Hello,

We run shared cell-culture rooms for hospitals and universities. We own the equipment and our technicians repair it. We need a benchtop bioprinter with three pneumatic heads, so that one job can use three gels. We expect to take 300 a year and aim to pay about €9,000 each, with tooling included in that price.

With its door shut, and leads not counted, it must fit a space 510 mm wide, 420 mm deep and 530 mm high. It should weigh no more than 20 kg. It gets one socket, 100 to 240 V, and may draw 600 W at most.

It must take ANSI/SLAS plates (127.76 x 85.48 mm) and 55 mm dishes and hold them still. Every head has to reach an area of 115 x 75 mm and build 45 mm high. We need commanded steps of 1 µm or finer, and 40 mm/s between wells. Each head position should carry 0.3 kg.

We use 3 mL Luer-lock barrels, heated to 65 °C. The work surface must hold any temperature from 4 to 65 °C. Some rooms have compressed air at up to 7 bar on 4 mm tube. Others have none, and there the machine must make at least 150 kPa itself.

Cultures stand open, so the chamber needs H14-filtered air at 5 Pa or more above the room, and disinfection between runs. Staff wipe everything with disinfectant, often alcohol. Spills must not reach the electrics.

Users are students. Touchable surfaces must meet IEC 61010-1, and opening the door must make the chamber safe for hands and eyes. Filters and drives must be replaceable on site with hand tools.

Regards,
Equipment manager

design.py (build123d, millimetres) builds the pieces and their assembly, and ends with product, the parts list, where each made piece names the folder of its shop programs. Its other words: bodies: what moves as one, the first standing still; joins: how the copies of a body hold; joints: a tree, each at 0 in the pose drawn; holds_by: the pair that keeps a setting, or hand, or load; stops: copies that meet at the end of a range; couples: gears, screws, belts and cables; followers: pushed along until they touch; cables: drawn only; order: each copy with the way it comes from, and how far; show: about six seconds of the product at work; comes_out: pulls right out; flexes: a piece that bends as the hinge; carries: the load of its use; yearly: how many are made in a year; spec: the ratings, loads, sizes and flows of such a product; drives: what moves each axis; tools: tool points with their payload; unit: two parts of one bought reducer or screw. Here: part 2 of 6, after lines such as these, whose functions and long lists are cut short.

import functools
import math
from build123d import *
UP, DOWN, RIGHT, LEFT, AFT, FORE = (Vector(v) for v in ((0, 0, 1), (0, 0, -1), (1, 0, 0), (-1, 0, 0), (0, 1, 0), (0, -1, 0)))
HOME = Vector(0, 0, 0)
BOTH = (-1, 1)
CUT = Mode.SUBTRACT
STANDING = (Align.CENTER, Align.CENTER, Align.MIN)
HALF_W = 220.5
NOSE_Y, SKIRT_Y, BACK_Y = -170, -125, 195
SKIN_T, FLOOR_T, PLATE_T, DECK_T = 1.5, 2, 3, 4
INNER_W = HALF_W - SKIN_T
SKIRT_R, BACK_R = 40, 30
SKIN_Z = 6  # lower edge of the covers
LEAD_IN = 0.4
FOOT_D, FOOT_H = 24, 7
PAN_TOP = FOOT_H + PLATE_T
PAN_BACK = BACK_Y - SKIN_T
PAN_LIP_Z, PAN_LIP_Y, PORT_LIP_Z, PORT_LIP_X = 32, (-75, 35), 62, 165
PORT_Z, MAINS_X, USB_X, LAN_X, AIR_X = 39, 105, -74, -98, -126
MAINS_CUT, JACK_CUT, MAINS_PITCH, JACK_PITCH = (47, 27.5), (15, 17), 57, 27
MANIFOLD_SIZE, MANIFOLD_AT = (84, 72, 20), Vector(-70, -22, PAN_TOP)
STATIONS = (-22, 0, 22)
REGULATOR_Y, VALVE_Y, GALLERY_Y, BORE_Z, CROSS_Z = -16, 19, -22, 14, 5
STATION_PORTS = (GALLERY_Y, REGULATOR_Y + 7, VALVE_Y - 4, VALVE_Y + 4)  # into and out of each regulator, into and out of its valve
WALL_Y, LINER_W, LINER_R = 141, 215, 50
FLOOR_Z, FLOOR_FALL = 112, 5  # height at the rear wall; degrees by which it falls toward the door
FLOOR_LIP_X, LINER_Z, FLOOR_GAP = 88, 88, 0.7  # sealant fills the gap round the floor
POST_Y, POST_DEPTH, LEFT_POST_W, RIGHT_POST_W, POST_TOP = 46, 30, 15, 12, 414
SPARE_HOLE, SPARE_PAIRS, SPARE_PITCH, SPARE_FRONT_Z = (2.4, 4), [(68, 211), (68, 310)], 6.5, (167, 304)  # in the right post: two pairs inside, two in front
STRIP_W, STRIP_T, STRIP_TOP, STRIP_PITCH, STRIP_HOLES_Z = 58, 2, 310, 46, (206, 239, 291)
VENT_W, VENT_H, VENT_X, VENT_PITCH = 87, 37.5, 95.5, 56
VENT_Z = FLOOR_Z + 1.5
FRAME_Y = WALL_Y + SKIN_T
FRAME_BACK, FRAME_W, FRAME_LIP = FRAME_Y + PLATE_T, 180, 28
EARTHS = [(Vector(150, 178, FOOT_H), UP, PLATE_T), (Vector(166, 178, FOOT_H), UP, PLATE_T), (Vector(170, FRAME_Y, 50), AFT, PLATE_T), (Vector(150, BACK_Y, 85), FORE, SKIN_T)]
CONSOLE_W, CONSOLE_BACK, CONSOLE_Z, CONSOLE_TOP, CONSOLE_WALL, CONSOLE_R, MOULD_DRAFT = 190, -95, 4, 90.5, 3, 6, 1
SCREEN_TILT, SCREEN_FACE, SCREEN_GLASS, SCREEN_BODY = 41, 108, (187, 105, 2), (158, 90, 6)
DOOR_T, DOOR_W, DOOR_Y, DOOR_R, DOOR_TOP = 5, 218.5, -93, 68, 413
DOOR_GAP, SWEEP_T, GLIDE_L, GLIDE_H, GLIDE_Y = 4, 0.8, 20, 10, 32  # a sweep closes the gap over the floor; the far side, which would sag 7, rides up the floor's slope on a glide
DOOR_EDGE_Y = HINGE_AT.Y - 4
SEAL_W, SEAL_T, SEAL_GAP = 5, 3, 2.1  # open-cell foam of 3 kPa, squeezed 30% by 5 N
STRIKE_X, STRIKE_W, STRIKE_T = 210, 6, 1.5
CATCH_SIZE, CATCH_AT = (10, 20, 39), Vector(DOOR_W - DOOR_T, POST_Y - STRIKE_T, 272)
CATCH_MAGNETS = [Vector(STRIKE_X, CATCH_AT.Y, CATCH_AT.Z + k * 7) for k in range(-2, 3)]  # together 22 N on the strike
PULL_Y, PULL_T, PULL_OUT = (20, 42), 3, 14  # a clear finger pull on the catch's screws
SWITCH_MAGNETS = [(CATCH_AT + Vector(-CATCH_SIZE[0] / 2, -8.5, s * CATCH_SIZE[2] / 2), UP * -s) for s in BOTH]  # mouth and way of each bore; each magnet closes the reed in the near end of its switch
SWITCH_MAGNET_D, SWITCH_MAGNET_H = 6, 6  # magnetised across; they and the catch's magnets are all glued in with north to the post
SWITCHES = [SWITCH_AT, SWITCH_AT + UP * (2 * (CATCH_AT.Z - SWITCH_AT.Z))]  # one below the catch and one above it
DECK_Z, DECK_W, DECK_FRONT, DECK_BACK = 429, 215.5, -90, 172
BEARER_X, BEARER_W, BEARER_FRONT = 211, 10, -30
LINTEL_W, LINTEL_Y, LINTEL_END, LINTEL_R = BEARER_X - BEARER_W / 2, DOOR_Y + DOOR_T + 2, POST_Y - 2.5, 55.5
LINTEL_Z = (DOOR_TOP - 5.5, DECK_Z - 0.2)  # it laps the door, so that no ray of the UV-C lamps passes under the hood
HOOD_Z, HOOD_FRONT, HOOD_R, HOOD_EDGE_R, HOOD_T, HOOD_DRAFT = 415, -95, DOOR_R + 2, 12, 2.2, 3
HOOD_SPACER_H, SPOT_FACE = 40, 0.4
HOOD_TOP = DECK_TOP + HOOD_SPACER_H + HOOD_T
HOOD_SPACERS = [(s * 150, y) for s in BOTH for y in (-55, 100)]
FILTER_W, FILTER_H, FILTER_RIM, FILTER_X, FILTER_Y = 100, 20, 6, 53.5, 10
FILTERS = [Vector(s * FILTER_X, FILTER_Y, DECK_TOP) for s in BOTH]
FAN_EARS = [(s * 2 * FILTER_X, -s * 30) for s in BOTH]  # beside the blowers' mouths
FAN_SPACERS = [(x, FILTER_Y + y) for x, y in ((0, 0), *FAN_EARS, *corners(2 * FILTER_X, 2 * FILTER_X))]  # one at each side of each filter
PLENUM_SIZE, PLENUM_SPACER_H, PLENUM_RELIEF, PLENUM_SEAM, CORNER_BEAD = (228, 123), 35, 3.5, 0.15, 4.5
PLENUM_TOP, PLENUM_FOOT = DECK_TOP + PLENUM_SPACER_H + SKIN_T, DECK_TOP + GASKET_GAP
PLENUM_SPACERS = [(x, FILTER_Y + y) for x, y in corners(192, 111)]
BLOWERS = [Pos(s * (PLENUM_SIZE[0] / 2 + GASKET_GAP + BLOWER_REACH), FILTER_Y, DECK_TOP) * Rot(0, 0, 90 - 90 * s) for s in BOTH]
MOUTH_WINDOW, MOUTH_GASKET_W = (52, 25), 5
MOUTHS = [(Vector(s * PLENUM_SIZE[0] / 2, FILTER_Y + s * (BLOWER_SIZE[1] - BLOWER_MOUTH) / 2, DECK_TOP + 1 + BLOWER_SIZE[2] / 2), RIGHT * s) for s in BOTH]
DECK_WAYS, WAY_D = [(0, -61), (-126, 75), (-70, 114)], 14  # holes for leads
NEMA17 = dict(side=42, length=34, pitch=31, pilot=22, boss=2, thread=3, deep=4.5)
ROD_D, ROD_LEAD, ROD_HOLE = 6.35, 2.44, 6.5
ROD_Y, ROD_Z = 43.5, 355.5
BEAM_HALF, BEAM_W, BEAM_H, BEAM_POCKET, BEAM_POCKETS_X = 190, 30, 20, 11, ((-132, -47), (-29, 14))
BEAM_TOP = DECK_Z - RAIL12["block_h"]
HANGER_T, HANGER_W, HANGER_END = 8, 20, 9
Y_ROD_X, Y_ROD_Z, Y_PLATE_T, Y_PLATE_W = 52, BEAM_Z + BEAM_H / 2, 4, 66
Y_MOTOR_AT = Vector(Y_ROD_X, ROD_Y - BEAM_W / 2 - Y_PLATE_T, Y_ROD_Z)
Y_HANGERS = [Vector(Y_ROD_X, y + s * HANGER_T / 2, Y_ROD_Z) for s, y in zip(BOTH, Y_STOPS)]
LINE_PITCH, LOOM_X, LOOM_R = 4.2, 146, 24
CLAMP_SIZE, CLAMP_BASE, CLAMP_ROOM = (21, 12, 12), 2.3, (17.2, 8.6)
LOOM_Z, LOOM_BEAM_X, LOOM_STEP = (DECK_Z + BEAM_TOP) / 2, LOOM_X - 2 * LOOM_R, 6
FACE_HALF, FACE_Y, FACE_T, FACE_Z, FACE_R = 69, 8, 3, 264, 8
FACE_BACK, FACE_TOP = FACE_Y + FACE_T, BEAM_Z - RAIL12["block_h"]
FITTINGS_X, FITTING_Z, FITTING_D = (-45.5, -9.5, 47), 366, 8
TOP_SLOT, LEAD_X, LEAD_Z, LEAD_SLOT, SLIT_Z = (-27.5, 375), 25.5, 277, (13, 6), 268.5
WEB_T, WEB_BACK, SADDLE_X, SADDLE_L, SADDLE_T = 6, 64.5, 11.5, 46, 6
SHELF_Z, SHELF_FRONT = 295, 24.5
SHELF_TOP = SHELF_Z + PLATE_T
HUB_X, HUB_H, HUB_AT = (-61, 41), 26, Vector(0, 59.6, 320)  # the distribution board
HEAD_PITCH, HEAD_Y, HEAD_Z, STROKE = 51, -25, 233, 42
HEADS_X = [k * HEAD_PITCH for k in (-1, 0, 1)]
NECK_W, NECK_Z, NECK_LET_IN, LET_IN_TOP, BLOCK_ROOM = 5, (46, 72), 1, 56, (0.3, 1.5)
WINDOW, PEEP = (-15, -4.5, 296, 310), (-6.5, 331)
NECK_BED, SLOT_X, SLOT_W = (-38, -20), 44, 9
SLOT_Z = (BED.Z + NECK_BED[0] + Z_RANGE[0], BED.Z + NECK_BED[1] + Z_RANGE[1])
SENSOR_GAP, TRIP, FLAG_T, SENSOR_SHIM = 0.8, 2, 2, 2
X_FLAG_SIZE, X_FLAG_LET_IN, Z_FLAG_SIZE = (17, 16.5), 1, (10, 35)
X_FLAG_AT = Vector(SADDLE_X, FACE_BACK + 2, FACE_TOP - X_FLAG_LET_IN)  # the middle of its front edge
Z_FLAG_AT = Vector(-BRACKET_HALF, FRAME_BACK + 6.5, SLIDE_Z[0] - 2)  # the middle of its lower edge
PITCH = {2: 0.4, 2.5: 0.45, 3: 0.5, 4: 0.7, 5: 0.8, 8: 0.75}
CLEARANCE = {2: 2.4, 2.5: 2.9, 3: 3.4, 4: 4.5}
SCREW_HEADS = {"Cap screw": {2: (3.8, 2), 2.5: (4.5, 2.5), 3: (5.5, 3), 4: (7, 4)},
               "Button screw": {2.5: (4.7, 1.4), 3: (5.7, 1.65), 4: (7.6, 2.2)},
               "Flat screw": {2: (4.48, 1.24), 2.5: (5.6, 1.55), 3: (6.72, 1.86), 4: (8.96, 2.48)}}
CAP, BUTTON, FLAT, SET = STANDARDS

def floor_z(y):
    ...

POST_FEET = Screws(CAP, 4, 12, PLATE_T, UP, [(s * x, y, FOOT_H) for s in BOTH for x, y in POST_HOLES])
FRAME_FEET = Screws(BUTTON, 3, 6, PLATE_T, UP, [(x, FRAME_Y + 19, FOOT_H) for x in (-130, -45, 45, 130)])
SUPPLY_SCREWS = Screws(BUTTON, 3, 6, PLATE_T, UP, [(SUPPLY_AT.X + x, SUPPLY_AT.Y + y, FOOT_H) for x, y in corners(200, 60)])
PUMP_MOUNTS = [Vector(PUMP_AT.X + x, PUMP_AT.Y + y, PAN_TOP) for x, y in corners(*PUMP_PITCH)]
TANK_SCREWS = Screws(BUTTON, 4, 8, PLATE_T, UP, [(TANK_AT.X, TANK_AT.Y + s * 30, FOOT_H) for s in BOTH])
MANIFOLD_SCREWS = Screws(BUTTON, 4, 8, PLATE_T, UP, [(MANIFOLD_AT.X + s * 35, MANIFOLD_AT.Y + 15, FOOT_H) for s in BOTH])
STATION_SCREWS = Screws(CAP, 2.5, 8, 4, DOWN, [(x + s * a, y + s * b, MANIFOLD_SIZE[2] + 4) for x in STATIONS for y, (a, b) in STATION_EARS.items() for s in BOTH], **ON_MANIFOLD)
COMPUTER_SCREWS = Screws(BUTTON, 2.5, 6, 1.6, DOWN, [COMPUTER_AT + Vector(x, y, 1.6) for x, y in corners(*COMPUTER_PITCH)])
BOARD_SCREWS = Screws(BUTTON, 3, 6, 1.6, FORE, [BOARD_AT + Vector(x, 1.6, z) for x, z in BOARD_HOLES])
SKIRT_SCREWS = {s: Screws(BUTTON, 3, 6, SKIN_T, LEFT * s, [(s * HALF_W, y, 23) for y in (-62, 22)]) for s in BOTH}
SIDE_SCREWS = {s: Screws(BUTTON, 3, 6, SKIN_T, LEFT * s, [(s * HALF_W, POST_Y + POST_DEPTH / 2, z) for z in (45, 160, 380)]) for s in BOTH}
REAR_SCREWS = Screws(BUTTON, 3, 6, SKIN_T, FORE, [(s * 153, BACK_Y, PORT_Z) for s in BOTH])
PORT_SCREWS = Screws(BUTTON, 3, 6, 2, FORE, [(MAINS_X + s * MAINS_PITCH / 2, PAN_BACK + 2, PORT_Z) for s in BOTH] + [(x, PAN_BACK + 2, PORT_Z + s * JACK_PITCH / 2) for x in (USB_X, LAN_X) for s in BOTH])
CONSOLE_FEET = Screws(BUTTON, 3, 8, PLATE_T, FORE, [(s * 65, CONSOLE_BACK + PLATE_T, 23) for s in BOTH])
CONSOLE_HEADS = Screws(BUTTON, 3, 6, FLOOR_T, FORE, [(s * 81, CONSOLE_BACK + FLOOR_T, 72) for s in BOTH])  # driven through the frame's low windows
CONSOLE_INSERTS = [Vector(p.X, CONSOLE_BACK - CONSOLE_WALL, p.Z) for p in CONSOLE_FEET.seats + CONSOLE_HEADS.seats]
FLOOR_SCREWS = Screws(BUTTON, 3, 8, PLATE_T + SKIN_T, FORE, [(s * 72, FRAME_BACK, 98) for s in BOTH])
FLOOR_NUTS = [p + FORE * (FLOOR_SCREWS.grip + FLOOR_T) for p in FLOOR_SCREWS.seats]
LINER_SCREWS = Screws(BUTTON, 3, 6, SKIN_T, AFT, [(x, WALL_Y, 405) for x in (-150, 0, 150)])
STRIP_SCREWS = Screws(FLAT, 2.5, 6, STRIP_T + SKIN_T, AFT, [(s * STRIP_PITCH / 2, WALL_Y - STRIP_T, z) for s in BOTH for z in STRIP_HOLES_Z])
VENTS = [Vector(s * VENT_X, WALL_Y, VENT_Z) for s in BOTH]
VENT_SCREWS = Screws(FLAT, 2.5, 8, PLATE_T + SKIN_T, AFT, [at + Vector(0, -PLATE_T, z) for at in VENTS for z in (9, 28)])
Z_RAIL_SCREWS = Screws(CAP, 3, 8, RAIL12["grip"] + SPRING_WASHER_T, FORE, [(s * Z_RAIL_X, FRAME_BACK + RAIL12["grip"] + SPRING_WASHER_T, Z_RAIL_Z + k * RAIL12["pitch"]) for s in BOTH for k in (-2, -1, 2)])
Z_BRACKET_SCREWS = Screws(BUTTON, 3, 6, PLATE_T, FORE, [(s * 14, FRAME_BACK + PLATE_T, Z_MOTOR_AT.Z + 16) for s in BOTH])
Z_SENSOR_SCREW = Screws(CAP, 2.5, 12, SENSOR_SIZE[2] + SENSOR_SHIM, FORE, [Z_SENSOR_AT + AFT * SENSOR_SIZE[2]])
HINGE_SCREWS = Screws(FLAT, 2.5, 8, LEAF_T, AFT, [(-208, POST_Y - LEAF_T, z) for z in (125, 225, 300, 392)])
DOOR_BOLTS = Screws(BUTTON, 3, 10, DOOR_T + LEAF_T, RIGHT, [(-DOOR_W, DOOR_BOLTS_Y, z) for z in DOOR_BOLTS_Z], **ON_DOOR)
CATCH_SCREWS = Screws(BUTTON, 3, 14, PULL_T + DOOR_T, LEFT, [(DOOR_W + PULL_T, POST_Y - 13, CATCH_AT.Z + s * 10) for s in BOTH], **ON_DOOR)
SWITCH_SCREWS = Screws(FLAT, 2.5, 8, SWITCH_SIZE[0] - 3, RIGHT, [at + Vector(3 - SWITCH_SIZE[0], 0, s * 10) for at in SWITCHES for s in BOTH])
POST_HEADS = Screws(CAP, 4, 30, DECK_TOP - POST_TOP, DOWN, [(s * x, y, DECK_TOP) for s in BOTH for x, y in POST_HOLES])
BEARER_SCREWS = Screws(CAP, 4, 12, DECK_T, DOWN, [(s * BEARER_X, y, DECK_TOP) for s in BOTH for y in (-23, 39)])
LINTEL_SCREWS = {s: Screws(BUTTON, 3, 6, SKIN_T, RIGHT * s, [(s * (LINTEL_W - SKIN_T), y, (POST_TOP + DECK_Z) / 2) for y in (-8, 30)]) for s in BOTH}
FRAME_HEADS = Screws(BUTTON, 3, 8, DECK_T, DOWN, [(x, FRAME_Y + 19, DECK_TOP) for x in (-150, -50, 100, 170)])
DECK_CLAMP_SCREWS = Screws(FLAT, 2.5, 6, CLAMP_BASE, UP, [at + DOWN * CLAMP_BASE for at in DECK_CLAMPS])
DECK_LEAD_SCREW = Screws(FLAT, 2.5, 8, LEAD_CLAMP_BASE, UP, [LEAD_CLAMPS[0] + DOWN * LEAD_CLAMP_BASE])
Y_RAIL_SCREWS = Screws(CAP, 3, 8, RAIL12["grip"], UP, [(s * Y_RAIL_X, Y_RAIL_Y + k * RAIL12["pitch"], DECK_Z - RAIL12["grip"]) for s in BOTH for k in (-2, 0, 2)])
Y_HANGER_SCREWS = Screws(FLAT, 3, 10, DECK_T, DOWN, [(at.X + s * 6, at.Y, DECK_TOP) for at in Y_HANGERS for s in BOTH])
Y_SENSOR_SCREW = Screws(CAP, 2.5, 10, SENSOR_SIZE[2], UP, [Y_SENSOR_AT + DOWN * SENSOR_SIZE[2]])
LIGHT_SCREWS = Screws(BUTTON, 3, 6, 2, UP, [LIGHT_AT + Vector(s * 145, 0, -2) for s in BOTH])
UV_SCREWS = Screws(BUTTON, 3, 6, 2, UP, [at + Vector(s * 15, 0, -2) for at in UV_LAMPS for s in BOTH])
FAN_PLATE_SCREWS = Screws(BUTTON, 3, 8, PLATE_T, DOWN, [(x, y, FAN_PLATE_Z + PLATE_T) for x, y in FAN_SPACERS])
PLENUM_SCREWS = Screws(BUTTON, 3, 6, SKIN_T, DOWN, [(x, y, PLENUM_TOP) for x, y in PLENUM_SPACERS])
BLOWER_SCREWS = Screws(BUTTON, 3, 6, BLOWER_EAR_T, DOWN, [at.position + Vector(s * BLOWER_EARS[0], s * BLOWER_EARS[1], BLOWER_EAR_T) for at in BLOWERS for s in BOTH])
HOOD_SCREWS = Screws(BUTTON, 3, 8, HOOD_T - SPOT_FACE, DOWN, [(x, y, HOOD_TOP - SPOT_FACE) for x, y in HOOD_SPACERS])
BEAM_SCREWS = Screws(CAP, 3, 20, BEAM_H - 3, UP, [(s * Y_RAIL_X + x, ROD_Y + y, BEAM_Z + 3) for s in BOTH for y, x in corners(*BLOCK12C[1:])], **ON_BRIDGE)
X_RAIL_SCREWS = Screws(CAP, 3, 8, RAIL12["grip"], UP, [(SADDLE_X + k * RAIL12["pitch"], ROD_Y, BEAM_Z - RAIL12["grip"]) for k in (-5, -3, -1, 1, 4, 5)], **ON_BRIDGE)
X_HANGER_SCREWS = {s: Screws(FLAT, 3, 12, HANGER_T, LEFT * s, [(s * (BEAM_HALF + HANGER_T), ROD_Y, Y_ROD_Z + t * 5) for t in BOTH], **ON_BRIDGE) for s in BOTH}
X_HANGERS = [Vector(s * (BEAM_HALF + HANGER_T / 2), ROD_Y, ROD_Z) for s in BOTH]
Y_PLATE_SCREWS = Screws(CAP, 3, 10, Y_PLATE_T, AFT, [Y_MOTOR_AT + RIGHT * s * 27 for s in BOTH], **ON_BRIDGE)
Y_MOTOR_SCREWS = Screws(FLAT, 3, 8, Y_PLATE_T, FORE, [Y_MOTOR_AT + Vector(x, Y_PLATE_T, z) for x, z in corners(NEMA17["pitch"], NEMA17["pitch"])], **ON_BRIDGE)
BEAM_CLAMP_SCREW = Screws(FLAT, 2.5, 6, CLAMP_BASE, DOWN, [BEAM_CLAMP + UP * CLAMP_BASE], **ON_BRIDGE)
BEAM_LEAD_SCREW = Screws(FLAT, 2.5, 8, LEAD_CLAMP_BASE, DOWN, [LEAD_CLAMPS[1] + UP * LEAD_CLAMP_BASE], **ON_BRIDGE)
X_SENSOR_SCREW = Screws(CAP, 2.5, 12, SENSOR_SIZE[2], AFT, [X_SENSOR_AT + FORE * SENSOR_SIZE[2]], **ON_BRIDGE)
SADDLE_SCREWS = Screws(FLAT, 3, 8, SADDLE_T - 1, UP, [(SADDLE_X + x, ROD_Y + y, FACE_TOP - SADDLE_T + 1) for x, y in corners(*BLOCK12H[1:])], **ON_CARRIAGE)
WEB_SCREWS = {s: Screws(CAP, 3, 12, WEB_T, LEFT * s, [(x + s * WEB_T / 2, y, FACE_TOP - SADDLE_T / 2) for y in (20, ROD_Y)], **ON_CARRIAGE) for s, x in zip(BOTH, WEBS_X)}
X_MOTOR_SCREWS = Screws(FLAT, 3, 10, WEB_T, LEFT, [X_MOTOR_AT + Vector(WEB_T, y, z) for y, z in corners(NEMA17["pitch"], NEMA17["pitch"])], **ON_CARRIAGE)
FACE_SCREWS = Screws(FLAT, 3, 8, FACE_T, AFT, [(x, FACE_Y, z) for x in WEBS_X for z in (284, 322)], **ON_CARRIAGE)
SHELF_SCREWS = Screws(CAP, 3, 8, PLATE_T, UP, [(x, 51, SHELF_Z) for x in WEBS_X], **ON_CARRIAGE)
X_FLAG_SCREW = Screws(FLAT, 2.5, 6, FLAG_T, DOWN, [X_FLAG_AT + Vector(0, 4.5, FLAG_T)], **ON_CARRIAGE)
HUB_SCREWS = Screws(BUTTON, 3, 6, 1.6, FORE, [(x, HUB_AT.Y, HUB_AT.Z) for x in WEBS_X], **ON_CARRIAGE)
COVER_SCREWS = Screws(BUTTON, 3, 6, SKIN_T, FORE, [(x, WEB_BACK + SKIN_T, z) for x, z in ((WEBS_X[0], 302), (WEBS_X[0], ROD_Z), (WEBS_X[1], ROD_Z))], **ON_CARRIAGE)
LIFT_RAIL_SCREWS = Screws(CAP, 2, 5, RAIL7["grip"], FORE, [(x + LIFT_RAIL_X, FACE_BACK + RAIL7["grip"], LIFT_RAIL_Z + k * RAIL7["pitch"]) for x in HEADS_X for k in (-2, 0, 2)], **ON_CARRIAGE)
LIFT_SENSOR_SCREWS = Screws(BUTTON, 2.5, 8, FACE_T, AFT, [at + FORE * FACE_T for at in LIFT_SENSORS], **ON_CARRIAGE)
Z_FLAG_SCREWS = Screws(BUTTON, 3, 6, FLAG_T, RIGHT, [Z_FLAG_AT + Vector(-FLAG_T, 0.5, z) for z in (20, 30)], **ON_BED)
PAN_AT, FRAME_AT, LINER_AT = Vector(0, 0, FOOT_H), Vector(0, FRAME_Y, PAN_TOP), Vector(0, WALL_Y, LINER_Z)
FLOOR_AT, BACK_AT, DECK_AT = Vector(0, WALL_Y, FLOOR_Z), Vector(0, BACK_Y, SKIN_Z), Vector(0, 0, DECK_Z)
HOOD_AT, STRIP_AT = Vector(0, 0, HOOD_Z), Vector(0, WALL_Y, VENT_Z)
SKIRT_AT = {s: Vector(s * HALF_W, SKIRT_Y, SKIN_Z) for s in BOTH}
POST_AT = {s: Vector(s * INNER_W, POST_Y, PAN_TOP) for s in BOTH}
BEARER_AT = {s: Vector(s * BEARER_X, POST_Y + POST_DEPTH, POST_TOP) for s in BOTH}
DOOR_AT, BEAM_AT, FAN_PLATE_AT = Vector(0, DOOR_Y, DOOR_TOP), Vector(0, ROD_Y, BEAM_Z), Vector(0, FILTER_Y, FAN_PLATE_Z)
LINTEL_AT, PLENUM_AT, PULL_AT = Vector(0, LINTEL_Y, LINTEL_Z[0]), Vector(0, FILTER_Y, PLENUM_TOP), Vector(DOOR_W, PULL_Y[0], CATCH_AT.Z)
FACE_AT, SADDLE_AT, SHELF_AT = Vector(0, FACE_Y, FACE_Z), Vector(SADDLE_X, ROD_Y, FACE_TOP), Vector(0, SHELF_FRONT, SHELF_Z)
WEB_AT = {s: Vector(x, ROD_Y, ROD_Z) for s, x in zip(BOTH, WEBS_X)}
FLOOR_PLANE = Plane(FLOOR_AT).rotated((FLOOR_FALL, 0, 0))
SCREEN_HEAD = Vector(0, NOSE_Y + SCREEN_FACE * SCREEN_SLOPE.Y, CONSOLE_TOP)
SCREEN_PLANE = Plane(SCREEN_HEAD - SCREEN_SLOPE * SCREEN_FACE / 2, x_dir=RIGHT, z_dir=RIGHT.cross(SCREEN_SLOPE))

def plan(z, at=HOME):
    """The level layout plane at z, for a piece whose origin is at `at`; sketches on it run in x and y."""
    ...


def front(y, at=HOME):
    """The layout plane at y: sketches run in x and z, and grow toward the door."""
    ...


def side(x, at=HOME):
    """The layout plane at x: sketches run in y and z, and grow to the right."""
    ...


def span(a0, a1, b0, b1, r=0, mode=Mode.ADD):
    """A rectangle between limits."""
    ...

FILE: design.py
def block(x0, x1, y0, y1, z0, z1, mode=Mode.ADD):
    with Locations(((x0 + x1) / 2, (y0 + y1) / 2, (z0 + z1) / 2)):
        Box(abs(x1 - x0), abs(y1 - y0), abs(z1 - z0), mode=mode)


def peg(start, way, d, length, mode=Mode.ADD):
    with Locations(Plane(start, z_dir=way)):
        Cylinder(d / 2, length, align=STANDING, mode=mode)


def drilled(start, way, d, depth):
    """A blind hole with the drill's point."""
    peg(start, way, d, depth, CUT)
    with Locations(Plane(Vector(start) + way * depth, z_dir=way)):
        Cone(d / 2, 0, d / 2 * math.tan(math.radians(20)), align=STANDING, mode=CUT)


def bore(start, way, d, depth):
    """A bore that takes a part, with a lead-in at its mouth."""
    peg(start, way, d, depth, CUT)
    with Locations(Plane(start, z_dir=way)):
        Cone(d / 2 + LEAD_IN, d / 2, LEAD_IN, align=STANDING, mode=CUT)


def rounded(points):
    """A closed outline through (a, b) or (a, b, corner radius)."""
    with BuildSketch() as outline:
        Polygon(*[p[:2] for p in points], align=None)
        for a, b, r in (p for p in points if len(p) > 2):
            fillet(outline.vertices().sort_by_distance((a, b, 0))[0], r)
    return outline.sketch


def footprint(half, y0, y1, r0, r1):
    return rounded([(-half, y0, r0), (half, y0, r0), (half, y1, r1), (-half, y1, r1)])


def folded(points, t, radii):
    """The section of a bent sheet, which lies to the left of the points; the radii are the inside ones."""
    outside = [Vector(p) for p in points]
    lefts = [UP.cross((b - a).normalized()) for a, b in zip(outside, outside[1:])]
    inside = [p + (m + n) * t / (1 + m.dot(n)) for p, m, n in zip(outside, lefts[:1] + lefts, lefts + lefts[-1:])]
    turns = [m.cross(n).Z for m, n in zip(lefts, lefts[1:])]
    skin = lambda line, s: [(line[0].X, line[0].Y), *[(p.X, p.Y, r + t * (s * turn > 0)) for p, r, turn in zip(line[1:], radii, turns)], (line[-1].X, line[-1].Y)]
    return rounded(skin(outside, 1) + skin(inside, -1)[::-1])


def turned(points):
    """A solid of revolution about z through (radius, z)."""
    with BuildPart() as solid:
        with BuildSketch(Plane.XZ):
            add(rounded(points))
        revolve(axis=Axis.Z)
    return solid.part


def clear(screws, at=HOME, sunk=0):
    """Clearance holes, countersunk for flat heads, counterbored where the heads are sunk."""
    head_d, head_h = SCREW_HEADS[screws.kind][screws.d]
    with Locations(*screws.planes(at)):
        Cylinder(CLEARANCE[screws.d] / 2, screws.grip, align=STANDING, mode=CUT)
        if screws.kind == FLAT:
            Cone(head_d / 2, screws.d / 2, head_h, align=STANDING, mode=CUT)
    if sunk:
        with Locations(*screws.planes(at, -sunk)):
            if screws.kind == FLAT:
                Cone(head_d / 2 + sunk, head_d / 2, sunk, align=STANDING, mode=CUT)
            else:
                Cylinder((head_d + 0.5) / 2, sunk, align=STANDING, mode=CUT)


def tap(screws, at=HOME, through=0):
    """Tapped holes: through a wall of that thickness, or blind with room under the screw and under the tap."""
    pitch = PITCH[screws.d]
    depth = through or math.ceil(10 * (screws.length - screws.grip + 1.6 * pitch)) / 10
    with Locations(*screws.planes(at, screws.grip)):
        Cylinder(screws.d / 2, depth, align=STANDING, mode=CUT)
    for plane in [] if through else screws.planes(at, screws.grip + depth):
        drilled(plane.origin, screws.way, screws.d - pitch, round(1.6 * pitch + 0.05, 1))


# ---------------------------------------------------------------- Base and frame


def make_base_pan():
    at, bend, relief = PAN_AT, 2 * PLATE_T, PLATE_T
    with BuildPart() as pan:
        with BuildSketch(plan(FOOT_H, at)):
            add(footprint(INNER_W, SKIRT_Y + SKIN_T + 0.3, PAN_BACK, SKIRT_R - 1, BACK_R - 1))
            span(-CONSOLE_W / 2 - 3, CONSOLE_W / 2 + 3, SKIRT_Y, CONSOLE_BACK + bend + relief, mode=CUT)
            span(-PORT_LIP_X - relief, PORT_LIP_X + relief, PAN_BACK - bend - relief, BACK_Y, mode=CUT)
            for s in BOTH:
                span(s * (INNER_W - bend - relief), s * HALF_W, PAN_LIP_Y[0] - relief, PAN_LIP_Y[1] + relief, mode=CUT)
        extrude(amount=PLATE_T)
        with BuildSketch(front(PAN_LIP_Y[1], at)):
            add(folded([(-INNER_W, PAN_LIP_Z), (-INNER_W, FOOT_H), (INNER_W, FOOT_H), (INNER_W, PAN_LIP_Z)], PLATE_T, [PLATE_T] * 2))
        extrude(amount=PAN_LIP_Y[1] - PAN_LIP_Y[0])
        with BuildSketch(side(0, at)):
            add(folded([(CONSOLE_BACK, PAN_LIP_Z), (CONSOLE_BACK, FOOT_H), (0, FOOT_H)], PLATE_T, [PLATE_T]))
        extrude(amount=FLOOR_LIP_X, both=True)
        with BuildSketch(side(0, at)):
            add(folded([(WALL_Y, FOOT_H), (PAN_BACK, FOOT_H), (PAN_BACK, PORT_LIP_Z)], PLATE_T, [PLATE_T]))
        extrude(amount=PORT_LIP_X, both=True)
        with BuildSketch(front(PAN_BACK, at)):
            span(-26, 26, 22, PORT_LIP_Z + 5, 3)
            with Locations((MAINS_X, PORT_Z)):
                Rectangle(*MAINS_CUT)
            with Locations((USB_X, PORT_Z), (LAN_X, PORT_Z)):
                Rectangle(*JACK_CUT)
            with Locations((AIR_X, PORT_Z)):
                Circle(FITTING_D / 2 + 0.15)
        extrude(amount=PLATE_T, mode=CUT)
        with BuildSketch(plan(FOOT_H, at)):
            with Locations((-95, 55), (155, -10)):
                with GridLocations(10, 1, 9, 1):
                    SlotOverall(30, 4, rotation=90)
        extrude(amount=PLATE_T, mode=CUT)
        for screws in (POST_FEET, FRAME_FEET, SUPPLY_SCREWS, TANK_SCREWS, MANIFOLD_SCREWS, CONSOLE_FEET):
            clear(screws, at)
        for screws in (*SKIRT_SCREWS.values(), REAR_SCREWS, PORT_SCREWS):
            tap(screws, at, through=PLATE_T)
        for mount in PUMP_MOUNTS:
            peg(mount - at, DOWN, 3, PLATE_T, CUT)
        for seat in COMPUTER_SCREWS.seats:
            peg((seat.X, seat.Y, 0), UP, 4.2, PLATE_T, CUT)
        for stud, way, sheet in EARTHS[:2]:
            peg(stud - at, way, 4, sheet, CUT)
    return pan.part


def wall_openings(more):
    """What liner and frame have in common: the bed's slots, the exhaust windows and the notch for the loom's clamp."""
    with BuildSketch() as openings:
        for s in BOTH:
            span(s * SLOT_X - SLOT_W / 2, s * SLOT_X + SLOT_W / 2, SLOT_Z[0] - more, SLOT_Z[1] + more, 1)
        with Locations(*[(at.X + s * VENT_PITCH / 2, VENT_Z + 20) for at in VENTS for s in BOTH]):
            RectangleRounded(20, 20, 4)
        with Locations((LOOM_X, DECK_Z)):
            RectangleRounded(CLAMP_SIZE[0] + 2, 2 * CLAMP_SIZE[2] + 1.5, 1)
    return openings.sketch


def make_frame():
    at, lip = FRAME_AT, FRAME_Y + FRAME_LIP
    with BuildPart() as frame:
        with BuildSketch(side(0, at)):
            add(folded([(lip, DECK_Z), (FRAME_Y, DECK_Z), (FRAME_Y, PAN_TOP), (lip, PAN_TOP)], PLATE_T, [PLATE_T] * 2))
        extrude(amount=FRAME_W, both=True)
        with BuildSketch(front(FRAME_BACK, at)):
            add(wall_openings(0))
            for s in BOTH:
                span(s * 66, s * 160, 28, 78, 8)
                span(s * 66, s * 160, 165, 235, 8)
                span(s * 110, s * 160, 255, 390, 8)
                span(s * 14, s * 75, 305, 385, 8)
            with Locations(*[(p.X, p.Z) for p in BOARD_SCREWS.seats]):
                Circle(2.1)
        extrude(amount=PLATE_T, mode=CUT)
        with BuildSketch(plan(DECK_Z, at)):
            with Locations((LOOM_X, lip)):
                Rectangle(CLAMP_SIZE[0] + 2, 2 * FRAME_LIP)
        extrude(amount=-2 * PLATE_T, mode=CUT)
        stud, way, sheet = EARTHS[2]
        peg(stud - at, way, 4, sheet, CUT)
        clear(FLOOR_SCREWS, at)
        for screws in (FRAME_FEET, FRAME_HEADS, LINER_SCREWS, STRIP_SCREWS, VENT_SCREWS, Z_RAIL_SCREWS, Z_BRACKET_SCREWS, Z_SENSOR_SCREW):
            tap(screws, at, through=PLATE_T)
    return frame.part


def post(s, width):
    at = POST_AT[s]
    with BuildPart() as bar:
        with BuildSketch():
            span(0, -s * width, 0, POST_DEPTH)
        extrude(amount=POST_TOP - PAN_TOP)
        for screws in (POST_FEET, POST_HEADS, SIDE_SCREWS[s], HINGE_SCREWS if s < 0 else SWITCH_SCREWS):
            tap(screws, at)
        if s > 0:
            for y, z in SPARE_PAIRS:
                for t in BOTH:
                    drilled(Vector(INNER_W - width, y, z + t * SPARE_PITCH / 2) - at, RIGHT, *SPARE_HOLE)
            for z in SPARE_FRONT_Z:
                drilled(Vector(STRIKE_X + 1, POST_Y, z) - at, AFT, *SPARE_HOLE)
    return bar.part


def make_left_post():
    return post(-1, LEFT_POST_W)


def make_right_post():
    return post(1, RIGHT_POST_W)


def make_liner():
    at, half, end = LINER_AT, LINER_W + SKIN_T, POST_Y + POST_DEPTH + 0.5
    with BuildPart() as liner:
        with BuildSketch(plan(LINER_Z, at)):
            add(folded([(half, end), (half, FRAME_Y), (-half, FRAME_Y), (-half, end)], SKIN_T, [LINER_R] * 2))
        extrude(amount=DECK_Z - 0.5 - LINER_Z)
        with BuildSketch(front(FRAME_Y, at)):
            add(wall_openings(1))
        extrude(amount=SKIN_T, mode=CUT)
        for switch in SWITCHES:
            peg(Vector(LINER_W, end + 6, switch.Z) - at, RIGHT, 4.4, SKIN_T, CUT)  # for the door switch's lead
        for seat in Z_RAIL_SCREWS.seats:
            peg(Vector(seat.X, FRAME_Y, seat.Z) - at, FORE, CLEARANCE[3], SKIN_T, CUT)  # for the tips of the rails' screws
        for screws in (LINER_SCREWS, STRIP_SCREWS, VENT_SCREWS, FLOOR_SCREWS):
            clear(screws, at)
    return liner.part


def make_wall_strip():
    with BuildPart() as strip:
        with BuildSketch(front(WALL_Y, STRIP_AT)):
            span(-STRIP_W / 2, STRIP_W / 2, VENT_Z, STRIP_TOP, 2)
        extrude(amount=STRIP_T)
        clear(STRIP_SCREWS, STRIP_AT)
    return strip.part


def make_vent_cover():
    with BuildPart() as cover:
        with BuildSketch(Plane.XZ):
            add(footprint(VENT_W / 2, 0, VENT_H, 1, 5))
        extrude(amount=PLATE_T)
        with BuildSketch(Plane.XZ):
            with GridLocations(VENT_PITCH, 1, 2, 1):
                span(-11, 11, -6, VENT_H - 5, 4)  # air passes behind it from the floor to the wall's windows
        extrude(amount=PLATE_T / 2, mode=CUT)
        clear(VENT_SCREWS, VENTS[1])
    return cover.part

def make_floor():
    at, gap = FLOOR_AT, FLOOR_GAP
    along = lambda y: (y - WALL_Y) / math.cos(math.radians(FLOOR_FALL))
    with BuildPart() as floor:
        with BuildSketch(Plane.XY.rotated((FLOOR_FALL, 0, 0))):
            add(footprint(LINER_W - gap, along(DOOR_Y), -gap, 1, LINER_R))
            add(footprint(HALF_W, along(SKIRT_Y), along(POST_Y - gap), SKIRT_R, 1))
            for s, width in zip(BOTH, (LEFT_POST_W, RIGHT_POST_W)):
                span(s * (INNER_W - width - gap), s * HALF_W, along(POST_Y - gap), along(POST_Y + POST_DEPTH + gap), mode=CUT)
            span(-CONSOLE_W / 2 - 0.5, CONSOLE_W / 2 + 0.5, along(SKIRT_Y - 1), along(CONSOLE_BACK + 0.3), mode=CUT)
            for y0, y1 in ((CONSOLE_BACK, CONSOLE_BACK + 6), (WALL_Y - 6, WALL_Y)):
                span(-FLOOR_LIP_X - FLOOR_T, FLOOR_LIP_X + FLOOR_T, along(y0), along(y1), mode=CUT)
        extrude(amount=-FLOOR_T)
        with BuildSketch(side(0, at)):
            add(folded([(WALL_Y, LINER_Z + 2), (WALL_Y, FLOOR_Z), (CONSOLE_BACK, floor_z(CONSOLE_BACK)), (CONSOLE_BACK, 64)], FLOOR_T, [FLOOR_T] * 2))
        extrude(amount=FLOOR_LIP_X, both=True)
        for seat in FLOOR_NUTS:
            peg(seat - at, AFT, 4.2, FLOOR_T, CUT)
        clear(CONSOLE_HEADS, at)
    return floor.part


def over_floor(height, at):
    """The plane at a height over the floor, for a piece whose origin is at `at`."""
    return Plane(FLOOR_AT - at, z_dir=FLOOR_PLANE.z_dir).offset(height)


def sealant(outline, *against):
    """What the floor leaves open within an outline, filled in the floor's thickness."""
    floor = make_floor()
    with BuildPart() as bead:
        with BuildSketch(plan(LINER_Z - 5, FLOOR_AT)):
            add(outline)
        extrude(amount=FLOOR_Z - LINER_Z + 10)
        split(bisect_by=over_floor(-0.1, FLOOR_AT), keep=Keep.BOTTOM)
        split(bisect_by=over_floor(0.1 - FLOOR_T, FLOOR_AT), keep=Keep.TOP)
        add([floor, *against], mode=CUT)
    return bead.part


def make_wall_sealant():
    with BuildSketch() as outline:
        add(footprint(LINER_W, POST_Y, WALL_Y, 1, LINER_R))
        span(-INNER_W, INNER_W, POST_Y - 5, POST_Y + POST_DEPTH)
        for s, width in zip(BOTH, (LEFT_POST_W, RIGHT_POST_W)):
            span(s * (INNER_W - width), s * HALF_W, POST_Y, POST_Y + POST_DEPTH, mode=CUT)
    return sealant(outline.sketch)


def make_console_sealant():
    with BuildSketch() as outline:
        span(-CONSOLE_W / 2 - 1, CONSOLE_W / 2 + 1, SCREEN_HEAD.Y, CONSOLE_BACK + 8)
    return sealant(outline.sketch, Pos(-FLOOR_AT) * SCREEN_PLANE.location * console_body(0))


def make_right_skirt():
    at, cheek = SKIRT_AT[1], CONSOLE_W / 2 + 0.5
    with BuildPart() as skirt:
        with BuildSketch(plan(SKIN_Z, at)):
            add(folded([(cheek, CONSOLE_BACK - 1), (cheek, SKIRT_Y), (HALF_W, SKIRT_Y), (HALF_W, POST_Y - 0.5)], SKIN_T, [SKIN_T, SKIRT_R - SKIN_T]))
        extrude(amount=FLOOR_Z)
        split(bisect_by=over_floor(-FLOOR_T - 0.2, at), keep=Keep.BOTTOM)
        clear(SKIRT_SCREWS[1], at)
    return skirt.part


def make_left_skirt():
    right = make_right_skirt()
    with BuildPart() as skirt:
        add(right)
        mirror(about=Plane.YZ, mode=Mode.REPLACE)
    return skirt.part


def make_back_cover():
    at = BACK_AT
    with BuildPart() as cover:
        with BuildSketch(plan(SKIN_Z, at)):
            add(folded([(HALF_W, POST_Y), (HALF_W, BACK_Y), (-HALF_W, BACK_Y), (-HALF_W, POST_Y)], SKIN_T, [BACK_R - SKIN_T] * 2))
        extrude(amount=HOOD_Z - 0.5 - SKIN_Z)
        with BuildSketch(front(BACK_Y, at)):
            span(MAINS_X - 36, MAINS_X + 36, PORT_Z - 19, PORT_Z + 19, 4)
            span(AIR_X - 14, USB_X + 16, PORT_Z - 19, PORT_Z + 19, 4)
            with Locations((0, 110), (0, 360)):
                with GridLocations(12, 1, 21, 1):
                    SlotOverall(44, 4, rotation=90)
        extrude(amount=SKIN_T, mode=CUT)
        stud, way, sheet = EARTHS[3]
        peg(stud - at, way, 4, sheet, CUT)
        for screws in (*SIDE_SCREWS.values(), REAR_SCREWS):
            clear(screws, at)
    return cover.part


def on_screen(y, z):
    """A place of the machine's middle plane, in the screen's y and z."""
    return tuple(SCREEN_PLANE.to_local_coords(Vector(0, y, z)))[1:]


def console_body(wall):
    """The console's outside, or with its wall the room in it; the screen's face is z = 0."""
    back, bottom = CONSOLE_BACK - wall, CONSOLE_Z + wall
    with BuildPart() as body:
        with BuildSketch():
            RectangleRounded(CONSOLE_W - 2 * wall, SCREEN_FACE - 2 * wall, CONSOLE_R - wall)
        extrude(amount=-70, taper=MOULD_DRAFT)
        with BuildSketch(Plane.YZ):
            add(rounded([on_screen(NOSE_Y - 20, bottom), (*on_screen(back, bottom), CONSOLE_R - wall), on_screen(back, CONSOLE_TOP + 20)]))
        extrude(amount=CONSOLE_W, both=True, mode=Mode.INTERSECT)
    return body.part


def console_openings():
    """The rebate for the screen's glass, and the window for its cable."""
    with BuildPart() as openings:
        with BuildSketch():
            RectangleRounded(SCREEN_GLASS[0] + 0.6, SCREEN_GLASS[1] + 0.6, CONSOLE_R - 1.2)
        extrude(amount=-SCREEN_GLASS[2])
        with BuildSketch():
            with Locations((0, on_screen(CONSOLE_BACK - CONSOLE_WALL / 2, 48)[0])):
                RectangleRounded(92, 18, 6)
        extrude(amount=-50, taper=3 * MOULD_DRAFT)
    return openings.part


def make_console():
    outside, room, openings = console_body(0), console_body(CONSOLE_WALL), console_openings()
    with BuildPart() as console:
        add(outside)
        add([room, openings], mode=CUT)
        for seat in CONSOLE_INSERTS:
            peg(SCREEN_PLANE.to_local_coords(seat), SCREEN_PLANE.to_local_coords(SCREEN_PLANE.origin + AFT), 4.2, CONSOLE_WALL, CUT)
    return console.part


MANIFOLD_PORTS = [(Vector(s * MANIFOLD_SIZE[0] / 2, GALLERY_Y, BORE_Z), RIGHT * s) for s in BOTH] + [(Vector(x, MANIFOLD_SIZE[1] / 2, BORE_Z), AFT) for x in STATIONS]
MANIFOLD_PLUGS = [(Vector(x, MANIFOLD_SIZE[1] / 2, CROSS_Z), AFT) for x in STATIONS]


def make_manifold():
    """A gallery feeds three regulators; a plugged cross bore leads from each to its valve, and the valve to its outlet."""
    length, depth, height = MANIFOLD_SIZE
    with BuildPart() as manifold:
        with BuildSketch():
            RectangleRounded(length, depth, 3)
        extrude(amount=height)
        for mouth, way in MANIFOLD_PORTS + MANIFOLD_PLUGS:
            peg(mouth, -way, 5, 5.5, CUT)
        peg(MANIFOLD_PORTS[0][0], RIGHT, 4.2, length, CUT)
        for x in STATIONS:
            drilled((x, depth / 2, CROSS_Z), FORE, 4.2, depth / 2 - REGULATOR_Y - 5)
            drilled((x, depth / 2, BORE_Z), FORE, 4.2, depth / 2 - VALVE_Y - 2)
            for y, z in zip(STATION_PORTS, (BORE_Z, CROSS_Z, CROSS_Z, BORE_Z)):
                drilled((x, y, height), DOWN, 1.8, height - z)
        tap(STATION_SCREWS)
        tap(MANIFOLD_SCREWS, MANIFOLD_AT)
    return manifold.part


# ---------------------------------------------------------------- Door


def door_pane(gap):
    at = DOOR_AT
    with BuildPart() as door:
        with BuildSketch(plan(DOOR_TOP, at)):
            add(folded([(-DOOR_W, DOOR_EDGE_Y), (-DOOR_W, DOOR_Y), (DOOR_W, DOOR_Y), (DOOR_W, POST_Y - SEAL_GAP)], DOOR_T, [DOOR_R - DOOR_T] * 2))
        extrude(amount=LINER_Z - DOOR_TOP)
        split(bisect_by=over_floor(gap, at), keep=Keep.TOP)
        for screws in (DOOR_BOLTS, CATCH_SCREWS):
            clear(screws, at)
    return door.part


def make_door():
    return door_pane(DOOR_GAP)


def make_door_pull():
    at, (y0, y1), half = PULL_AT, PULL_Y, CATCH_SIZE[2] / 2
    with BuildPart() as pull:
        with BuildSketch(plan(at.Z, at)):
            add(folded([(DOOR_W, y1), (DOOR_W, y0), (DOOR_W + PULL_OUT, y0)], PULL_T, [PULL_T]))
        extrude(amount=half, both=True)
        fillet(pull.edges().filter_by(Axis.Y).group_by(Axis.X)[-1] + pull.edges().filter_by(Axis.X).group_by(Axis.Y)[-1], 4)
        clear(CATCH_SCREWS, at)
    return pull.part


def make_catch_block():
    thick, depth, height = CATCH_SIZE
    with BuildPart() as catch:
        with BuildSketch(Plane.YZ):
            span(-depth, 0, -height / 2, height / 2, 3)
        extrude(amount=-thick)
        fillet(catch.faces().sort_by(Axis.X)[0].edges(), 1.5)
        tap(CATCH_SCREWS, CATCH_AT)
        for magnet in CATCH_MAGNETS:
            bore(magnet - CATCH_AT, FORE, 4.1, 3)
        for mouth, way in SWITCH_MAGNETS:
            bore(mouth - CATCH_AT, way, SWITCH_MAGNET_D + 0.1, SWITCH_MAGNET_H)
    return catch.part


# ---------------------------------------------------------------- Roof


def make_roof_bearer():
    at = BEARER_AT[1]
    with BuildPart() as bar:
        with BuildSketch(Plane.XZ):
            span(-BEARER_W / 2, BEARER_W / 2, 0, DECK_Z - POST_TOP)
        extrude(amount=at.Y - BEARER_FRONT)
        clear(POST_HEADS, at)
        tap(BEARER_SCREWS, at)
        for seat in LINTEL_SCREWS[1].seats:  # tapped through, so that one bar serves both sides
            peg(Vector(BEARER_X - BEARER_W / 2, seat.Y, seat.Z) - at, RIGHT, LINTEL_SCREWS[1].d, BEARER_W, CUT)
    return bar.part


def make_lintel():
    at = LINTEL_AT
    with BuildPart() as lintel:
        with BuildSketch(plan(LINTEL_Z[0], at)):
            add(folded([(-LINTEL_W, LINTEL_END), (-LINTEL_W, LINTEL_Y), (LINTEL_W, LINTEL_Y), (LINTEL_W, LINTEL_END)], SKIN_T, [LINTEL_R - SKIN_T] * 2))
        extrude(amount=LINTEL_Z[1] - LINTEL_Z[0])
        for screws in LINTEL_SCREWS.values():
            clear(screws, at)
    return lintel.part


def make_roof_deck():
    at = DECK_AT
    with BuildPart() as deck:
        with BuildSketch(plan(DECK_Z, at)):
            add(footprint(DECK_W, DECK_FRONT, DECK_BACK, HOOD_R - 5, 10))
            with Locations(*[(p.X, p.Y) for p in FILTERS]):
                RectangleRounded(FILTER_W - 2 * FILTER_RIM, FILTER_W - 2 * FILTER_RIM, 6, mode=CUT)
            with Locations(*DECK_WAYS):
                Circle(WAY_D / 2, mode=CUT)
        extrude(amount=DECK_T)
        for screws in (POST_HEADS, BEARER_SCREWS, FRAME_HEADS, Y_HANGER_SCREWS):
            clear(screws, at)
        for screws in (Y_RAIL_SCREWS, Y_SENSOR_SCREW, LIGHT_SCREWS, UV_SCREWS, DECK_CLAMP_SCREWS, DECK_LEAD_SCREW, BLOWER_SCREWS):
            tap(screws, at, through=DECK_T)
        for x, y in FAN_SPACERS + PLENUM_SPACERS + HOOD_SPACERS:
            peg((x, y, 0), UP, 3, DECK_T, CUT)
    return deck.part


def make_fan_plate():
    """It holds both filters down on their gaskets."""
    with BuildPart() as plate:
        with BuildSketch():
            RectangleRounded(2 * FILTER_X + FILTER_W + 2, FILTER_W + 4, 3)
            RectangleRounded(2 * FILTER_X + 18, 2 * FILTER_X + 12, 3)
            with Locations(*FAN_EARS):
                Circle(5)
            with GridLocations(2 * FILTER_X, 1, 2, 1):
                RectangleRounded(FILTER_W - 2 * FILTER_RIM, FILTER_W - 2 * FILTER_RIM, 6, mode=CUT)
        extrude(amount=PLATE_T)
        clear(FAN_PLATE_SCREWS, FAN_PLATE_AT)
    return plate.part


def make_plenum():
    """A lid with four walls that meet at the corners; each blower's mouth bears on a gasket round a window in an end wall."""
    at, x, y, foot, seam = PLENUM_AT, PLENUM_SIZE[0] / 2, PLENUM_SIZE[1] / 2, PLENUM_FOOT - PLENUM_TOP, SKIN_T + PLENUM_SEAM
    with BuildPart() as plenum:
        with BuildSketch(side(0)):
            add(folded([(y, foot), (y, 0), (-y, 0), (-y, foot)], SKIN_T, [SKIN_T] * 2))
        extrude(amount=x - PLENUM_RELIEF, both=True)
        with BuildSketch(front(0)):
            add(folded([(x, foot), (x, 0), (-x, 0), (-x, foot)], SKIN_T, [SKIN_T] * 2))
        extrude(amount=y - PLENUM_RELIEF, both=True)
        with BuildSketch(plan(foot)):
            for s in BOTH:
                span(seam - x, x - seam, s * (y - SKIN_T), s * y)
                span(s * (x - SKIN_T), s * x, seam - y, y - seam)
        extrude(amount=-foot - PLENUM_RELIEF)
        with BuildSketch(*[Plane(mouth - at, x_dir=AFT, z_dir=way) for mouth, way in MOUTHS]):
            RectangleRounded(*MOUTH_WINDOW, 3)
        extrude(amount=-SKIN_T, mode=CUT)
        clear(PLENUM_SCREWS, at)
    return plenum.part


def make_corner_sealant():
    """It fills a corner of the plenum, seam and bend relief, from inside."""
    x, y, plenum = PLENUM_SIZE[0] / 2, PLENUM_SIZE[1] / 2, make_plenum()
    with BuildPart() as bead:
        block(-CORNER_BEAD, -SKIN_T / 2, -CORNER_BEAD, -SKIN_T / 2, PLENUM_FOOT - PLENUM_TOP, -SKIN_T / 2)
        add(Pos(-x, -y) * plenum, mode=CUT)
    return max(bead.part.solids(), key=lambda solid: solid.volume)


def hood_body(wall):
    """The hood's outside, or with its wall the room under it."""
    with BuildPart() as body:
        with BuildSketch():
            add(footprint(HALF_W - wall, HOOD_FRONT + wall, BACK_Y - wall, HOOD_R - wall, BACK_R - wall))
        extrude(amount=HOOD_TOP - HOOD_Z - wall, taper=HOOD_DRAFT)
        fillet(body.faces().sort_by(Axis.Z)[-1].edges(), HOOD_EDGE_R - wall)
    return body.part


INTAKE_SLOTS = [(at.position.X, FILTER_Y + y, 2 * round(math.sqrt(35**2 - y**2))) for at in BLOWERS for y in range(-27, 28, 9)]
INTAKE_W = 5


def make_hood():
    outside, room = hood_body(0), hood_body(HOOD_T)
    with BuildPart() as hood:
        add(outside)
        add(room, mode=CUT)
        with BuildSketch(plan(HOOD_TOP, HOOD_AT)):
            for x, y, length in INTAKE_SLOTS:
                with Locations((x, y)):
                    SlotOverall(length, INTAKE_W)
        extrude(amount=-HOOD_T, mode=CUT)
        clear(HOOD_SCREWS, HOOD_AT, sunk=SPOT_FACE)
    return hood.part


def make_y_hanger():
    at = Y_HANGERS[0]
    with BuildPart() as hanger:
        with BuildSketch(front(HANGER_T / 2)):
            add(rounded([(-HANGER_W / 2, -HANGER_END, 3), (HANGER_W / 2, -HANGER_END, 3), (HANGER_W / 2, DECK_Z - at.Z), (-HANGER_W / 2, DECK_Z - at.Z)]))
        extrude(amount=HANGER_T)
        for way in (FORE, AFT):
            bore(way * -HANGER_T / 2, way, ROD_HOLE, HANGER_T / 2)
        tap(Y_HANGER_SCREWS, at)
        peg(HOME, DOWN, 4, HANGER_END, CUT)
    return hanger.part


# ---------------------------------------------------------------- Bridge


def make_beam():
    at = BEAM_AT
    with BuildPart() as beam:
        with BuildSketch():
            Rectangle(2 * BEAM_HALF, BEAM_W)
        extrude(amount=BEAM_H)
        with BuildSketch(plan(BEAM_H)):
            for ends in BEAM_POCKETS_X:
                span(*ends, -11, 11, 6)
        extrude(amount=-BEAM_POCKET, mode=CUT)
        with BuildSketch(plan(BEAM_H)):
            with Locations((LOOM_BEAM_X, BEAM_W / 2)):
                RectangleRounded(CLAMP_SIZE[0] + 8, 2 * LOOM_STEP, 5.2)  # room for the loom's bend
        extrude(amount=-LOOM_STEP, mode=CUT)
        peg(Y_MOTOR_AT - at, AFT, 8.5, BEAM_W + Y_PLATE_T, CUT)
        clear(BEAM_SCREWS, at, sunk=BEAM_H - BEAM_SCREWS.grip)
        for screws in (X_RAIL_SCREWS, *X_HANGER_SCREWS.values(), Y_PLATE_SCREWS, X_SENSOR_SCREW, BEAM_CLAMP_SCREW, BEAM_LEAD_SCREW):
            tap(screws, at)
    return beam.part


def make_x_hanger():
    at = X_HANGERS[1]
    with BuildPart() as hanger:
        with BuildSketch(side(-HANGER_T / 2)):
            span(-HANGER_W / 2, HANGER_W / 2, -HANGER_END, BEAM_TOP - ROD_Z, 3)
        extrude(amount=HANGER_T)
        bore(LEFT * HANGER_T / 2, RIGHT, ROD_HOLE, HANGER_T)
        clear(X_HANGER_SCREWS[1], at)
        peg(HOME, DOWN, 4, HANGER_END, CUT)
    return hanger.part


def make_y_motor_plate():
    with BuildPart() as plate:
        with BuildSketch(front(Y_PLATE_T)):
            RectangleRounded(Y_PLATE_W, NEMA17["side"], 4)
            Circle(NEMA17["pilot"] / 2 + 0.2, mode=CUT)
        extrude(amount=Y_PLATE_T)
        for screws in (Y_PLATE_SCREWS, Y_MOTOR_SCREWS):
            clear(screws, Y_MOTOR_AT)
    return plate.part


# ---------------------------------------------------------------- Carriage


def make_carriage_face():
    at = FACE_AT
    with BuildPart() as face:
        with BuildSketch(front(FACE_BACK, at)):
            add(footprint(FACE_HALF, FACE_Z, FACE_TOP, 2, FACE_R))
            with Locations(*[(x, 0) for x in HEADS_X]):
                span(-NECK_W / 2 - 0.4, NECK_W / 2 + 0.4, HEAD_Z + NECK_Z[0], HEAD_Z + NECK_Z[1] + STROKE, 1.6, CUT)
                span(*WINDOW, 1.6, CUT)
                with Locations(PEEP):
                    SlotOverall(11, 4.5, rotation=90, mode=CUT)
            with Locations(TOP_SLOT):
                RectangleRounded(10, 6, 2, mode=CUT)
            with Locations(*[(x, FITTING_Z) for x in FITTINGS_X]):
                Circle(FITTING_D / 2 + 0.15, mode=CUT)
            with Locations(*[(s * LEAD_X, LEAD_Z) for s in BOTH]):
                SlotOverall(*LEAD_SLOT, mode=CUT)
            with Locations(*[(s * LEAD_X, SLIT_Z) for s in BOTH]):
                SlotOverall(24, 3.5, mode=CUT)
        extrude(amount=FACE_T)
        for screws in (FACE_SCREWS, LIFT_SENSOR_SCREWS):
            clear(screws, at)
        tap(LIFT_RAIL_SCREWS, at, through=FACE_T)
    return face.part


def make_saddle():
    with BuildPart() as saddle:
        with BuildSketch(plan(FACE_TOP, SADDLE_AT)):
            span(SADDLE_X - SADDLE_L / 2, SADDLE_X + SADDLE_L / 2, FACE_BACK + 3, WEB_BACK - 2, 2)
        extrude(amount=-SADDLE_T)
        with BuildSketch(plan(FACE_TOP, SADDLE_AT)):
            with Locations((X_FLAG_AT.X, X_FLAG_AT.Y)):
                RectangleRounded(X_FLAG_SIZE[0] + 0.4, 2 * X_FLAG_SIZE[1] + 0.4, 2.2)  # the flag's seat
        extrude(amount=-X_FLAG_LET_IN, mode=CUT)
        clear(SADDLE_SCREWS, SADDLE_AT, sunk=1)
        for screws in WEB_SCREWS.values():
            tap(screws, SADDLE_AT)
        tap(X_FLAG_SCREW, SADDLE_AT, through=SADDLE_T - X_FLAG_LET_IN)
    return saddle.part


def home_flag(width, length, screws, plane, at):
    """A steel target for a home sensor."""
    with BuildPart() as flag:
        with BuildSketch(plane):
            span(-width / 2, width / 2, 0, length, 2)
        extrude(amount=FLAG_T)
        clear(screws, at)
    return flag.part


def make_x_flag():
    return home_flag(*X_FLAG_SIZE, X_FLAG_SCREW, plan(0), X_FLAG_AT)


def make_z_flag():
    return home_flag(*Z_FLAG_SIZE, Z_FLAG_SCREWS, side(-FLAG_T), Z_FLAG_AT)


def web(s):
    at, seat, top = WEB_AT[s], HUB_AT.Y - 1.6, FACE_TOP
    notch = [HUB_AT.Z + t * (HUB_H / 2 + 1.5) for t in BOTH]
    heel = [(seat, SHELF_TOP)] if s > 0 else [(WEB_BACK, SHELF_TOP), (WEB_BACK, notch[0]), (seat, notch[0], 1.6)]  # the loom passes behind the motor's web
    with BuildPart() as plate:
        with BuildSketch(side(at.X - WEB_T / 2, at)):
            add(rounded([(FACE_BACK, 278), (SHELF_FRONT - 3, 278), (SHELF_FRONT - 3, SHELF_TOP, 2.6), *heel, (seat, notch[1], 1.6), (WEB_BACK, notch[1]), (WEB_BACK, top), (FACE_BACK, top)]))
            span(24, 49 if s > 0 else 45, 307, 330, 4, CUT)
            if s > 0:
                with Locations((ROD_Y, ROD_Z)):
                    Circle(NEMA17["pilot"] / 2 + 0.1, mode=CUT)
            else:
                span(0, ROD_Y + 5.5, ROD_Z - 5.5, FITTING_Z + 8, 3, CUT)
        extrude(amount=WEB_T)
        clear(WEB_SCREWS[s], at)
        if s > 0:
            clear(X_MOTOR_SCREWS, at)
        for screws in (FACE_SCREWS, SHELF_SCREWS, HUB_SCREWS, COVER_SCREWS):
            tap(screws, at)
    return plate.part


def make_left_web():
    return web(-1)


def make_motor_web():
    return web(1)
